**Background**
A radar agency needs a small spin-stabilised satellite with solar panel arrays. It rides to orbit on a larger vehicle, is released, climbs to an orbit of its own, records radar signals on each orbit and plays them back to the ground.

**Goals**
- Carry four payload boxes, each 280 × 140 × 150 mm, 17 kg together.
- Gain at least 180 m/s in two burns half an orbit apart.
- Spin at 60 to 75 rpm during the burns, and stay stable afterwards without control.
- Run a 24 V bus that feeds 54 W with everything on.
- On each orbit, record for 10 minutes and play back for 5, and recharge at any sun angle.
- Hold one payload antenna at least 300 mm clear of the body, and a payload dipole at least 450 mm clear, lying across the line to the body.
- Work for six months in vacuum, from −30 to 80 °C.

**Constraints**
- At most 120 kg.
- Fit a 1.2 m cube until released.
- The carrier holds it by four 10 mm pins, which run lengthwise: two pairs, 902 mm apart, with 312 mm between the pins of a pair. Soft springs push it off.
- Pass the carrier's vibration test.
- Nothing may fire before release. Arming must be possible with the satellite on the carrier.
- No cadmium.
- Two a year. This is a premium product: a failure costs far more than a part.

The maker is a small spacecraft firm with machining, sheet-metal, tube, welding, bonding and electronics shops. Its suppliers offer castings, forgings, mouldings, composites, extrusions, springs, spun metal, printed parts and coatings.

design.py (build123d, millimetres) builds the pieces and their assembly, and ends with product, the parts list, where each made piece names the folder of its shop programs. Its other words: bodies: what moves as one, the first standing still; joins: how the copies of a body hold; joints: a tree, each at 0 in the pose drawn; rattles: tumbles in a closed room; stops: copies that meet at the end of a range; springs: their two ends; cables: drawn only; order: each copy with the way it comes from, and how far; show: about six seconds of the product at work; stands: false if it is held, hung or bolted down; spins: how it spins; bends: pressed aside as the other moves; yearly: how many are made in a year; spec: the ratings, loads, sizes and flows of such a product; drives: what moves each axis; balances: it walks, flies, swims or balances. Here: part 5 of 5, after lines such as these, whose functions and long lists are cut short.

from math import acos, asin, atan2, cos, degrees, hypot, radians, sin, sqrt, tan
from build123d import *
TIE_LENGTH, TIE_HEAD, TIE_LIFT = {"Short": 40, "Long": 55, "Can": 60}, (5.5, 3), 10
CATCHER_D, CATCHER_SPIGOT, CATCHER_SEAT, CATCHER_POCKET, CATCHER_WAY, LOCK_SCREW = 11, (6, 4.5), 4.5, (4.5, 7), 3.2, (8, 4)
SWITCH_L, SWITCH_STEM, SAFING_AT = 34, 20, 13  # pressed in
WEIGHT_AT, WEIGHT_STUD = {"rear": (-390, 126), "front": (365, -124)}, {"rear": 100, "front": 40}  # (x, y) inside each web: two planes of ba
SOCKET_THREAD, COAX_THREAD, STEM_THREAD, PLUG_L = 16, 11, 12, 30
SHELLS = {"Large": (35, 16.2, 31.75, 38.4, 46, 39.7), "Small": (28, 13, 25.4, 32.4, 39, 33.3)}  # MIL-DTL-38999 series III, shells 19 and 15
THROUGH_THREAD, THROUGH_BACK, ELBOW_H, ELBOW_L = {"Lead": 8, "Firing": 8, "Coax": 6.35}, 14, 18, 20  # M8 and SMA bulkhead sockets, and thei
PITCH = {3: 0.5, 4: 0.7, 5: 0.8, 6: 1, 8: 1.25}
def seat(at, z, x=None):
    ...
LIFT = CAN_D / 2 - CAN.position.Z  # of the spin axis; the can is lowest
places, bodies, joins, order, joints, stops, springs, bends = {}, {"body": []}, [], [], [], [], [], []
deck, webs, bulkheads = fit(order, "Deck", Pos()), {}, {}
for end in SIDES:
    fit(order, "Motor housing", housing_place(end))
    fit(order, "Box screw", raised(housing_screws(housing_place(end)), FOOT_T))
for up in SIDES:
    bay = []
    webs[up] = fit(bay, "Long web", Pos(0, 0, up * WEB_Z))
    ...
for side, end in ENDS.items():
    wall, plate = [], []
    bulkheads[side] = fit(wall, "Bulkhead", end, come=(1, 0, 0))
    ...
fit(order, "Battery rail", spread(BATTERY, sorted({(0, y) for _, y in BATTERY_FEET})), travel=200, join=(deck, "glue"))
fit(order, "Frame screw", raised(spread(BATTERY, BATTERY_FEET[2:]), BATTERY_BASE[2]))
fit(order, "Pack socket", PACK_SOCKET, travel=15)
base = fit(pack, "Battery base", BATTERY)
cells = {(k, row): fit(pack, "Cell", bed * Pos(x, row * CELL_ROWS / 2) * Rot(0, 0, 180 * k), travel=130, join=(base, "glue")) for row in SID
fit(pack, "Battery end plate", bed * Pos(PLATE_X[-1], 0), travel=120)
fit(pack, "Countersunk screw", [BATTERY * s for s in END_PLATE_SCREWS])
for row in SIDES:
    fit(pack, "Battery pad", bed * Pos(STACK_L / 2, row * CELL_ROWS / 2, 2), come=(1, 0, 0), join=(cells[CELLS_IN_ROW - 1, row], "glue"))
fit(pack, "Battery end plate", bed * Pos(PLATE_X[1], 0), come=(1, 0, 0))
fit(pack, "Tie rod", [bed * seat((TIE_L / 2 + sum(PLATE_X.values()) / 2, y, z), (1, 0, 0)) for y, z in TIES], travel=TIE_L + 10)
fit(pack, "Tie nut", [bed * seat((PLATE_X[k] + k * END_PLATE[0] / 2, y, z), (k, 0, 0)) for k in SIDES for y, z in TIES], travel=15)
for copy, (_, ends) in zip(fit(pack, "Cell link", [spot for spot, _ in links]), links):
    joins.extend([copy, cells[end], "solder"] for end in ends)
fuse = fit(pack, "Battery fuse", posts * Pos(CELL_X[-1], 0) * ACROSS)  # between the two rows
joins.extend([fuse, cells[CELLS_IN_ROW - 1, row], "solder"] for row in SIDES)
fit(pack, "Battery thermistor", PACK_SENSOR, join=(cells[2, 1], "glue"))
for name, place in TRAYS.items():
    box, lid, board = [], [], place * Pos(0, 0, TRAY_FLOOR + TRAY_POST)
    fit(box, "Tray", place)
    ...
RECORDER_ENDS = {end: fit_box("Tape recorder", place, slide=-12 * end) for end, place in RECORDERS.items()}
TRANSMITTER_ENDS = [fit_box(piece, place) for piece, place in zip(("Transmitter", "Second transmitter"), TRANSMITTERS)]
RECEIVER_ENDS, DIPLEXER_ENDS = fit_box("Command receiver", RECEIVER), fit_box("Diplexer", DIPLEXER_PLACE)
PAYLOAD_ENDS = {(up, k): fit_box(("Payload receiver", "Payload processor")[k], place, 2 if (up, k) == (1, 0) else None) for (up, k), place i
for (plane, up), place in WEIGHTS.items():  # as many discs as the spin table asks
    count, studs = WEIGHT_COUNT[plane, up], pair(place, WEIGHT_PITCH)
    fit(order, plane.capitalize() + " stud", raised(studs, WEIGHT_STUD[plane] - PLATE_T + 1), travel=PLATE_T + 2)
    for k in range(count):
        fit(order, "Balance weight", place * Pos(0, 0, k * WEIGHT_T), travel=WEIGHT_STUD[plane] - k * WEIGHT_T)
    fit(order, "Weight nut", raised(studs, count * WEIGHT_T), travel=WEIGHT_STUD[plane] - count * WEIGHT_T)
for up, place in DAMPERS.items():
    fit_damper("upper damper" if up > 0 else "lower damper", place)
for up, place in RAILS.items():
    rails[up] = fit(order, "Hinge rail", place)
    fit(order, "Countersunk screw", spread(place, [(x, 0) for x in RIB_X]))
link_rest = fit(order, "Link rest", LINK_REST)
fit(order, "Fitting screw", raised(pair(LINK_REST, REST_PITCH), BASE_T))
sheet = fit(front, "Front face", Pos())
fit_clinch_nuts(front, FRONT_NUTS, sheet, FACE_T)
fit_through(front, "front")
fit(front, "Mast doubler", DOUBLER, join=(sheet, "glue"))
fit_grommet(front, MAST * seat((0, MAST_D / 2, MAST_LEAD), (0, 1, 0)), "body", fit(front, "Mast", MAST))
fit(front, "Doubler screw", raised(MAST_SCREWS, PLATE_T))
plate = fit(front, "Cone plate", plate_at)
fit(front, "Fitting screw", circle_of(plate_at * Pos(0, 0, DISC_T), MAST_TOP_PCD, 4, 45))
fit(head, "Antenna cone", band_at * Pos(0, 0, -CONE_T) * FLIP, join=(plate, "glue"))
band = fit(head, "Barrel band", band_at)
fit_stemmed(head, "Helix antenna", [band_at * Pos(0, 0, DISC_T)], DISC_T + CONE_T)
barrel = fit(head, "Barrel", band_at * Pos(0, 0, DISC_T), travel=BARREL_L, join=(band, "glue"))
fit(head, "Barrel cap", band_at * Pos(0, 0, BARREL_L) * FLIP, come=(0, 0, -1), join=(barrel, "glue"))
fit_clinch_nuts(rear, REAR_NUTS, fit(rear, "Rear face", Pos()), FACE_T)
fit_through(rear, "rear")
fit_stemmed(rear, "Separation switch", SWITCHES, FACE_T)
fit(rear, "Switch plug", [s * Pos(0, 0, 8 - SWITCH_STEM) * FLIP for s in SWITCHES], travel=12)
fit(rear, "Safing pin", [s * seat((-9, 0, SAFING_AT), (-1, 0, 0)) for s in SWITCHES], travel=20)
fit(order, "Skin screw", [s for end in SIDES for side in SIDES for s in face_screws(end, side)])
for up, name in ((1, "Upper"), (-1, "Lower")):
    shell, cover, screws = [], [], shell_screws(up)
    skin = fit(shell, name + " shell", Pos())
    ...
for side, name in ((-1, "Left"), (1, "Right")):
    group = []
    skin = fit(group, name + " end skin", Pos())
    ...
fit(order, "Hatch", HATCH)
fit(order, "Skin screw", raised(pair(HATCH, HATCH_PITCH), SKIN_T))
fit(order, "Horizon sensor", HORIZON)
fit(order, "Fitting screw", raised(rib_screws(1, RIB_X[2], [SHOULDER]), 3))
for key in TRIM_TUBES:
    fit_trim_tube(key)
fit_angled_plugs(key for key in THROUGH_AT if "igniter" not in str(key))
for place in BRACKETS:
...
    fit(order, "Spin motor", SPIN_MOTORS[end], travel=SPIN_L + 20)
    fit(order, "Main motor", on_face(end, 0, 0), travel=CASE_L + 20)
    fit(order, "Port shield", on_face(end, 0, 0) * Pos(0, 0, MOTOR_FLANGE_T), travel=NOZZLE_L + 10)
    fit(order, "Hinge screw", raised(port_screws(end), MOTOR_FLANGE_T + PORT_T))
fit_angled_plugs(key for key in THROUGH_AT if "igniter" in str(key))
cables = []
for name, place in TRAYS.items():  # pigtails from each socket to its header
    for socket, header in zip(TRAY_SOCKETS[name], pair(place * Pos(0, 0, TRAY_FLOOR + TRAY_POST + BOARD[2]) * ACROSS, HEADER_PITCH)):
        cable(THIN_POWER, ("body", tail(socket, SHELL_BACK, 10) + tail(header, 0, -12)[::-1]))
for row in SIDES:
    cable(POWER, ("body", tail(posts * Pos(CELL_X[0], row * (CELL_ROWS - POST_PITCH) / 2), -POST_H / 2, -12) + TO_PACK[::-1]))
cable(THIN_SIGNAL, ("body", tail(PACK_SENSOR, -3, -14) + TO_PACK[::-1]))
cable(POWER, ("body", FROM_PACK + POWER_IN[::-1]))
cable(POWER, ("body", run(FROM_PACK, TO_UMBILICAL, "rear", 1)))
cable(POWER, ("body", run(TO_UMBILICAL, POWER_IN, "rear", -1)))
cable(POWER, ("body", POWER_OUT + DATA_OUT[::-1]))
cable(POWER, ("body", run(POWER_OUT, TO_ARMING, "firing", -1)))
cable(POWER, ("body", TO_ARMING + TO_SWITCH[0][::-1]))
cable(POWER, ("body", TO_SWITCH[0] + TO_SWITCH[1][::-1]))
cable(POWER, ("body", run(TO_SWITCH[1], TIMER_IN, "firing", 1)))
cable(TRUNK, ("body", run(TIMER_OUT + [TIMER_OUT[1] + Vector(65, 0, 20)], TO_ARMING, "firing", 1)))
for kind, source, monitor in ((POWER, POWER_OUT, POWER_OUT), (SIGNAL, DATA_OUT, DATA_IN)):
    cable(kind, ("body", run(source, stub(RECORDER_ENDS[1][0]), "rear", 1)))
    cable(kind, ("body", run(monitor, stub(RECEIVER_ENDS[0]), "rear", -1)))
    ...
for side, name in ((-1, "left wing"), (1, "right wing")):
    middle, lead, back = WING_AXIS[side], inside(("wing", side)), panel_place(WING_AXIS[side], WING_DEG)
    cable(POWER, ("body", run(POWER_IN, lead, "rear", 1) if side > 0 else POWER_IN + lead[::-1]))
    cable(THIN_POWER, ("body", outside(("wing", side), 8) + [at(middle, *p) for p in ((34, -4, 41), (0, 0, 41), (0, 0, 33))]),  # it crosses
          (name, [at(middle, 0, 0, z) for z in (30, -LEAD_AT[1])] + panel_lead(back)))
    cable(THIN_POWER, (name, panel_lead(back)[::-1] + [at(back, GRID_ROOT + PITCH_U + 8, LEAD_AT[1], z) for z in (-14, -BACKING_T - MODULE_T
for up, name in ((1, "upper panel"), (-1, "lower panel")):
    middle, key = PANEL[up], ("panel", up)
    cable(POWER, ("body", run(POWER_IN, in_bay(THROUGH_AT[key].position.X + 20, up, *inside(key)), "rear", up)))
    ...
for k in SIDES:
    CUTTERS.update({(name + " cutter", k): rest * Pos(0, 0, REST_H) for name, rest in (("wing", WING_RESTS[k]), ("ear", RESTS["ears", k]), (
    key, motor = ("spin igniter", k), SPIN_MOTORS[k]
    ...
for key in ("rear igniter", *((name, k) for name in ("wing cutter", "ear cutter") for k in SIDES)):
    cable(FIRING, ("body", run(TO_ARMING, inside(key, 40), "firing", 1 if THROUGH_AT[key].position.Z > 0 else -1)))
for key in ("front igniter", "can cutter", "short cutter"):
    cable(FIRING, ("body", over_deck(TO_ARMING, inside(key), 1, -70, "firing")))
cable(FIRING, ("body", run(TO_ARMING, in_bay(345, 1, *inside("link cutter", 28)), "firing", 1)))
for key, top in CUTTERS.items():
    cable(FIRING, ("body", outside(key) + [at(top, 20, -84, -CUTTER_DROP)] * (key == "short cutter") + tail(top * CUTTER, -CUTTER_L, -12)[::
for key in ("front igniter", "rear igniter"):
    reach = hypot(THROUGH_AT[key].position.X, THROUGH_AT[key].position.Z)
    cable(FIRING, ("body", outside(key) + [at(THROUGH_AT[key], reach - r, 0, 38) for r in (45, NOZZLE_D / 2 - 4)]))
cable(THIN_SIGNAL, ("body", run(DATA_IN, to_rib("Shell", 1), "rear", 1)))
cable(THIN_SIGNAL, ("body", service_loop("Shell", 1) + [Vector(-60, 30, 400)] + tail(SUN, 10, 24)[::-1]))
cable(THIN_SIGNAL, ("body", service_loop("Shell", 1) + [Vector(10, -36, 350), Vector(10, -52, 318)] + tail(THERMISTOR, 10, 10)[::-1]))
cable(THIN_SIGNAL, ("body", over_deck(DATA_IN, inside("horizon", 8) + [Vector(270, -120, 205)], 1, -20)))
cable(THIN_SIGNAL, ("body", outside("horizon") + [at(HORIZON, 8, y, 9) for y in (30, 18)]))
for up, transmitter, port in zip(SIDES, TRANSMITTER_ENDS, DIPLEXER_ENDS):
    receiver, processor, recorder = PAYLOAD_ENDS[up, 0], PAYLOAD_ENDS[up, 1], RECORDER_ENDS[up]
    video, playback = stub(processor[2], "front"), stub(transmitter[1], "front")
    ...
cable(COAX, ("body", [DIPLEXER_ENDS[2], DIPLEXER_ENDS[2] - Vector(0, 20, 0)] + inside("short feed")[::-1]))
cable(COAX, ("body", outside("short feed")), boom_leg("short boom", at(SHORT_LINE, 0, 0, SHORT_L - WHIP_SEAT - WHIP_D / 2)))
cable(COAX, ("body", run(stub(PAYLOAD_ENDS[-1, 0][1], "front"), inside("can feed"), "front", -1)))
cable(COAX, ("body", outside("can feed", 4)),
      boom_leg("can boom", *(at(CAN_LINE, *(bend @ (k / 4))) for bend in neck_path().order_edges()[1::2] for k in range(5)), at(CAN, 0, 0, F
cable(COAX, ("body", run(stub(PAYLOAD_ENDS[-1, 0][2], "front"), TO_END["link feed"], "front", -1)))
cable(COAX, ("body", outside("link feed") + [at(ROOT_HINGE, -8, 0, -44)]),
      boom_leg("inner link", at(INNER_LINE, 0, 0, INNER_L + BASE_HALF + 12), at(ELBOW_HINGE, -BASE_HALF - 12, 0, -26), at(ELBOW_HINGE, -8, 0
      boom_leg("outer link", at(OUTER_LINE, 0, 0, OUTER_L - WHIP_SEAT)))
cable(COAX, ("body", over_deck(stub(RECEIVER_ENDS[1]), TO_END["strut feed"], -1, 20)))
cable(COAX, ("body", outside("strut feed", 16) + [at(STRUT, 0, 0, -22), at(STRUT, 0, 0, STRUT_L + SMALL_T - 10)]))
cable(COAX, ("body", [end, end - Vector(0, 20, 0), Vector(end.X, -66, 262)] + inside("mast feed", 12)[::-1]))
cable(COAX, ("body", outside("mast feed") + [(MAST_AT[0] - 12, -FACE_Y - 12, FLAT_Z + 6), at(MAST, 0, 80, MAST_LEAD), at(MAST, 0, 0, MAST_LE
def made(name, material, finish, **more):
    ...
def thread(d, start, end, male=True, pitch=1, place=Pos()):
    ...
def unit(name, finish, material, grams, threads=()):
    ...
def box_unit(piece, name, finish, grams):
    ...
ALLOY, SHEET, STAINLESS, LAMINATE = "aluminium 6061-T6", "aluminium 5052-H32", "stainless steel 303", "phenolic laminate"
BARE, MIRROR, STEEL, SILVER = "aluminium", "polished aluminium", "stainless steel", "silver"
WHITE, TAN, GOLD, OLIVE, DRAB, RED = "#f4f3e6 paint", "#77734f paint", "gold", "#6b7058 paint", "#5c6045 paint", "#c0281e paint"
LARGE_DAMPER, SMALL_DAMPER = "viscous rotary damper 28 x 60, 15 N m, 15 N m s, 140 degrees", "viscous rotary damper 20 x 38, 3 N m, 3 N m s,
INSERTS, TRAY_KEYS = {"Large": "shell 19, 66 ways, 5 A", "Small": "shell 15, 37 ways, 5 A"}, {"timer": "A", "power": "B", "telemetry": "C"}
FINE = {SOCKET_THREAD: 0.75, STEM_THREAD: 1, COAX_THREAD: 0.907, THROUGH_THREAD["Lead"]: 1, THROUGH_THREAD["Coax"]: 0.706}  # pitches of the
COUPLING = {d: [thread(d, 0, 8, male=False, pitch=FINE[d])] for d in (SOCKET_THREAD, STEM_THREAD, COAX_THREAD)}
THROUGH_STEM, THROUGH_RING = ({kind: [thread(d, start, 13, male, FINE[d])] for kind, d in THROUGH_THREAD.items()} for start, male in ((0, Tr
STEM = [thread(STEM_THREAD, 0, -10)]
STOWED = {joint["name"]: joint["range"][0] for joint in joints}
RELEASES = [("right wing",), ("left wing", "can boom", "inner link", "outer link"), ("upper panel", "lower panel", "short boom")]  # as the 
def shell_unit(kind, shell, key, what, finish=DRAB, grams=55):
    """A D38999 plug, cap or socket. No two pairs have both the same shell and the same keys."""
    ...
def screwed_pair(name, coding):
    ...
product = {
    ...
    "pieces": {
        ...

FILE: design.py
        **made("Short whip", "stainless spring steel 301", STEEL),
        **made("Boom collar", ALLOY, BARE),
        **made("Mast", ALLOY, OLIVE),
        **made("Mast doubler", ALLOY, BARE),
        **made("Cone plate", ALLOY, WHITE),
        **made("Antenna cone", "aluminium 3003-H14", WHITE),
        **made("Barrel band", ALLOY, OLIVE),
        **made("Barrel", LAMINATE, WHITE),
        **made("Barrel cap", LAMINATE, WHITE),
        **made("Strut", ALLOY, OLIVE),
        **made("Strut bracket", ALLOY, OLIVE),
        **made("Strut head", ALLOY, WHITE),
        **made("Small radome", LAMINATE, WHITE),
        **made("Rest", ALLOY, BARE),
        **made("Link rest", ALLOY, BARE),
        **made("Can rest", ALLOY, BARE),
        **made("Boom pad", STAINLESS, STEEL),
        **made("Ear pad", STAINLESS, STEEL),
        **made("Panel pad", STAINLESS, STEEL),
        **made("High pad", STAINLESS, STEEL),
        **made("Link keeper", ALLOY, "black"),
        **made("Can pad", STAINLESS, STEEL),
        **made("Tie lug", ALLOY, BARE),
        **made("Short boom lug", ALLOY, BARE),
        **made("Can lug", ALLOY, BARE),
        **made("Tie catcher", "aluminium 7075-T6", BARE),
        **made("Tie spring", "stainless steel 304", STEEL),
        **made("Damper tube", ALLOY, BARE),
        **made("Damper cap", ALLOY, BARE),
        **made("Damper block", ALLOY, BARE),
        **made("Trim tube", ALLOY, MIRROR),
        **made("Trim slug", "brass C360", "brass"),
        **made("Trim blank", "acetal (POM)", "white plastic"),
        **made("Separation lug", "aluminium 7075-T6", BARE),
        **made("Balance weight", "brass C260", "brass"),
        **made("Thin weight", "brass C260", "brass"),
        **made("Battery base", ALLOY, BARE),
        **made("Battery rail", ALLOY, BARE),
        **made("Battery end plate", ALLOY, BARE),
        **made("Cell link", "copper", SILVER),
        **made("Tray", ALLOY, GOLD),
        **made("Tray lid", ALLOY, GOLD),
        **made("Socket plate", ALLOY, GOLD),
        **made("Feed plate", SHEET, BARE),
        **made("Bay stiffener", SHEET, WHITE),
        **made("Power board", "FR4", "green plastic"),
        **made("Timer board", "FR4", "green plastic"),
        **made("Telemetry board", "FR4", "green plastic"),
        "Frame screw, thread lock": {"bought": "ISO4762 M5x20", "finish": STEEL},
        "Box screw, thread lock": {"bought": "ISO4762 M5x12", "finish": STEEL},
        "Hinge screw, thread lock": {"bought": "ISO4762 M4x16", "finish": STEEL},
        "Foot screw, thread lock": {"bought": "ISO4762 M4x12", "finish": STEEL},
        "Weight screw, thread lock": {"bought": "ISO4762 M4x14", "finish": STEEL},
        "Lug screw, thread lock": {"bought": "ISO4762 M6x20", "finish": STEEL},
        "Panel screw, thread lock": {"bought": "ISO4762 M4x20", "finish": STEEL},
        "Skin screw, thread lock": {"bought": "ISO7380 M4x10", "finish": STEEL},
        "Fitting screw, thread lock": {"bought": "ISO7380 M4x12", "finish": STEEL},
        "Doubler screw, thread lock": {"bought": "ISO7380 M4x25", "finish": STEEL},
        "Small screw, thread lock": {"bought": "ISO7380 M3x8", "finish": STEEL},
        "Leaf screw, thread lock": {"bought": "ISO7380 M3x6", "finish": STEEL},
        "Countersunk screw, thread lock": {"bought": "ISO10642 M4x16", "finish": STEEL},
        "Stop bolt, thread lock": {"bought": "ISO4017 M4x8", "finish": STEEL},
        "Set screw, thread lock": {"bought": "ISO4026 M5x6", "finish": STEEL},
        "Lock screw, thread lock": unit("hollow lock screw M8 x 4, with a through socket", STEEL, "stainless steel", 1, [thread(LOCK_SCREW[0], 0, -LOCK_SCREW[1], pitch=PITCH[8])]),
        "Fill screw, thread lock": unit("self-sealing screw M4 x 6, with an FKM O-ring under its head", STEEL, "stainless steel", 1.6, [thread(4, 0, -6, pitch=PITCH[4])]),
        **{size + " launch tie": {"bought": f"ISO4762 M3x{length}", "finish": STEEL} for size, length in TIE_LENGTH.items()},
        "Safing pin": {"bought": "ISO4762 M3x16", "finish": RED},
        "Clinch nut": {"bought": "CLINCH M4", "finish": STEEL},
        "Jam nut, thread lock": {"bought": "ISO4035 M12x1", "finish": STEEL},
        "Tie rod": {"bought": "ROD M5x260", "finish": STEEL},
        "Tie nut, thread lock": {"bought": "ISO4032 M5", "finish": STEEL},
        "Rear stud, thread lock": {"bought": f"ROD M4x{WEIGHT_STUD['rear']}", "finish": STEEL},
        "Front stud, thread lock": {"bought": f"ROD M4x{WEIGHT_STUD['front']}", "finish": STEEL},
        "Weight nut, thread lock": {"bought": "ISO4032 M4", "finish": STEEL},
        "Spring pin": {"bought": "ISO2338 3x16", "finish": STEEL},
        "Damper ball": {"bought": "BALL 14", "rattles": True},
        "Trim cushion": {"bought": "FOOT 15x3"},
        "Cross pin": unit("coiled spring pin ISO 8750 4 x 18", STEEL, "stainless steel", 1.2),
        "Dowel": unit("coiled spring pin ISO 8750 4 x 18", STEEL, "stainless steel", 1.2),
        "Lug dowel": unit("coiled spring pin ISO 8750 6 x 22", STEEL, "stainless steel", 3.2),
        "Large damper case": unit(LARGE_DAMPER, STEEL, "stainless steel", 130),
        "Large damper rotor": unit(LARGE_DAMPER, STEEL, "stainless steel", 16),
        "Small damper case": unit(SMALL_DAMPER, BARE, "aluminium", 28),
        "Small damper rotor": unit(SMALL_DAMPER, STEEL, "stainless steel", 10),
        "Battery fuse": unit("strip fuse 20 A 58 V, 30 mm centres", SILVER, "copper", 4),
        "Left-hand module": unit("silicon solar module 86 x 94, 84 cells, 30 V 0.8 W at 80 C, left-hand", "#070b10 plastic", "glass", 19),
        "Right-hand module": unit("silicon solar module 86 x 94, 84 cells, 30 V 0.8 W at 80 C, right-hand", "#070b10 plastic", "glass", 19),
        "Solar strip": unit("silicon solar strip 196 x 58, 28 cells, 10 V 0.9 W at 80 C", "#070b10 plastic", "glass", 21),
        "Main motor": unit("solid rocket motor 146 x 296, 11 kN s, with igniter 6 ohm, 2 A all-fire", "white paint", "steel", 7800),
        "Spin motor": unit("solid spin rocket 36 x 137, 135 N s, with igniter 3 ohm, 2 A all-fire", "#6d7560 paint", "steel", 320, STEM),
        "Wire cutter": unit("pyrotechnic cutter for a 3 mm tie, 2 ohm, 2 A all-fire", STEEL, "stainless steel", 20),
        "Cell": unit("sealed nickel-metal hydride cell 1.2 V 16 Ah, sleeved", STEEL, "stainless steel", 480),
        "Battery pad": unit("silicone sponge pad 70 x 100 x 3", "#b5563a rubber", "silicone", 12),
        "Battery thermistor": unit("bond-on thermistor 10 kohm", "black plastic", "aluminium", 1),
        **box_unit("Tape recorder", "sealed wide-band tape recorder 24 V 8 W, 12 min record, 6 min playback while its 12 V line is high", "#2a2c2e paint", 4500),
        **box_unit("Transmitter", "UHF transmitter 400 MHz 24 V 8 W", GOLD, 650),
        **box_unit("Second transmitter", "UHF transmitter 420 MHz 24 V 8 W", GOLD, 650),
        **box_unit("Command receiver", "command receiver and decoder 24 V 0.5 W, two latched 12 V outputs and one pulsed", GOLD, 600),
        **box_unit("Diplexer", "UHF diplexer 400 and 420 MHz, 50 ohm", GOLD, 250),
        **box_unit("Payload receiver", "radar payload receiver 24 V 5 W", "#2a2c2e paint", 4500),
        **box_unit("Payload processor", "radar payload converter and processor 24 V 5 W", "#2a2c2e paint", 4000),
        "Harness plug": unit("keyed circular plug M16 x 0.75, IEC 61076-2-106, 12 ways, 3 A", DRAB, "aluminium", 25, COUPLING[SOCKET_THREAD]),
        "Coax plug": unit("TNC plug 50 ohm", STEEL, "brass", 15, COUPLING[COAX_THREAD]),
        "Coax load": unit("TNC terminating plug 50 ohm", STEEL, "brass", 12, COUPLING[COAX_THREAD]),
        **{f"{shell} {tray} plug": shell_unit(26, shell, key, "circular plug with a cable clamp") for tray, key in TRAY_KEYS.items() for shell in SHELLS},
        **{f"{shell} {tray} socket": shell_unit(24, shell, key, "circular jam-nut socket", grams=40) for tray, key in TRAY_KEYS.items() for shell in SHELLS},
        "Arming socket": shell_unit(24, "Large", "D", "circular jam-nut socket", grams=40),
        "Safing plug": shell_unit(26, "Large", "D", "shorting plug, which shorts every bridge and leaves the timer open", RED, 40),
        "Arming plug": shell_unit(26, "Large", "D", "link plug, which closes each firing lead through a potted 2 W wirewound resistor", "#2f8f4a paint"),
        "Umbilical socket": shell_unit(24, "Small", "E", "circular jam-nut socket", grams=40),
        "Battery plug": shell_unit(26, "Small", "E", "link plug, which closes the battery's lead", "#3f6aa8 paint", 40),
        "Socket cap": shell_unit(33, "Small", "", "screwed socket cap", grams=20),
        **{shell + " socket nut": unit(f"jam nut M{d} x 1", DRAB, "aluminium", 4, [thread(d, 0, 3.2, male=False)]) for shell, (d, *_) in SHELLS.items()},
        **screwed_pair("Shell", "IEC 61076-2-101, A-coded, 8 ways, 2 A"),
        **screwed_pair("Cover", "IEC 61076-2-101, B-coded, 5 ways, 4 A"),
        **screwed_pair("Pack", "IEC 61076-2-111, L-coded, 4 ways, 16 A"),
        "Switch plug": unit("keyed plug M12 x 1, IEC 61076-2-111, T-coded, 4 ways, 12 A", DRAB, "aluminium", 14, COUPLING[STEM_THREAD]),
        "Firing socket": unit("keyed bulkhead socket M8 x 1, IEC 61076-2-104, 3 ways, 4 A", STEEL, "brass", 6, THROUGH_STEM["Firing"]),
        "Angled firing plug": unit("keyed angled plug M8 x 1, IEC 61076-2-104, 3 ways, 4 A", DRAB, "aluminium", 6, THROUGH_RING["Firing"]),
        "Lead socket": unit("keyed bulkhead socket M8 x 1, IEC 61076-2-104, 4 ways, 4 A", STEEL, "brass", 6, THROUGH_STEM["Lead"]),
        "Lead socket nut": {"bought": "ISO4035 M8x1", "finish": STEEL},
        "Angled lead plug": unit("keyed angled plug M8 x 1, IEC 61076-2-104, 4 ways, 4 A", DRAB, "aluminium", 6, THROUGH_RING["Lead"]),
        "Coax socket": unit("SMA bulkhead socket 50 ohm", GOLD, "brass", 4, THROUGH_STEM["Coax"]),
        "Coax socket nut": unit("SMA bulkhead nut 1/4-36", GOLD, "brass", 0.6, [thread(THROUGH_THREAD["Coax"], 0, 2, False, FINE[THROUGH_THREAD["Coax"]])]),
        "Angled coax plug": unit("angled SMA plug 50 ohm", GOLD, "brass", 6, THROUGH_RING["Coax"]),
        "Harness clip": unit("cushioned cable P-clip 20 mm, M4", "#2a2c2e rubber", "aluminium", 5),
        "Grommet": unit("silicone grommet for an 8 mm hole", "white plastic", "silicone", 0.3),
        "Skin grommet": unit("flush silicone grommet for an 8 mm hole in 1 mm sheet", "white plastic", "silicone", 0.4),
        "Strut bung": unit("silicone tube bung 21 mm with a cable hole", "white plastic", "silicone", 4),
        "Separation switch": unit("sealed plunger switch 28 V 7 A, 20 A pulse, closed when free, with an M3 safing hole and an M12 socket", STEEL, "stainless steel", 35,
                                  [thread(STEM_THREAD, 0, -SWITCH_STEM), thread(3, -9, 9, False, PITCH[3], seat((0, 0, SAFING_AT), (1, 0, 0)))]),
        "Sun sensor": unit("slit sun sensor 12 V", "#8b948a paint", "aluminium", 60, STEM),
        "Temperature sensor": unit("thermistor probe 10 kohm", "#3c4a4c paint", "aluminium", 10, STEM),
        "Horizon sensor": unit("infrared horizon sensor 12 V 0.2 W", "black paint", "aluminium", 110),
        "Helix antenna": unit("helical antenna element 50 ohm", "copper", "glass-epoxy", 140, STEM),
        "Stub antenna": unit("stub antenna with balun 50 ohm", "#66705a paint", "aluminium", 130, STEM),
        "Can feed": unit("cavity antenna feed 50 ohm", "#f4f3e6 paint", "aluminium", 160),
    },
    "bodies": bodies,
    "joins": joins,
    "joints": joints,
    "drives": [],  # springs and the spin open every hinge
    "stops": stops,
    "springs": springs,
    "bends": bends,
    "cables": cables,
    "order": order,
    "spins": {"axis": [0, 1, 0], "at": [0, 0, LIFT]},  # 71 rpm folded, 55 open. Folded, its own axis lies within 0.3 mm and 0.1 degrees of the motors'; open, 11 mm beside it and within 0.3 degrees
    "stands": False,  # the launcher holds it by its four lugs, and then it flies
    "balances": True,  # it flies free
    "show": [
        *({"move": {name: STOWED[name] for name in group}, "seconds": 0.5} for group in RELEASES[::-1]),
        {"move": {"spin": 360}, "seconds": 1.2},
        *({"move": {"spin": 540 + 180 * k, **dict.fromkeys(group, 0)}, "seconds": 1.1} for k, group in enumerate(RELEASES)),
        {"move": {"spin": 1080}, "seconds": 1, "steady": True},
    ],
    "spec": {"grams": 104000, "volts": 24, "watts": 54, "rpm": 75, "celsius": [-30, 80]},
}
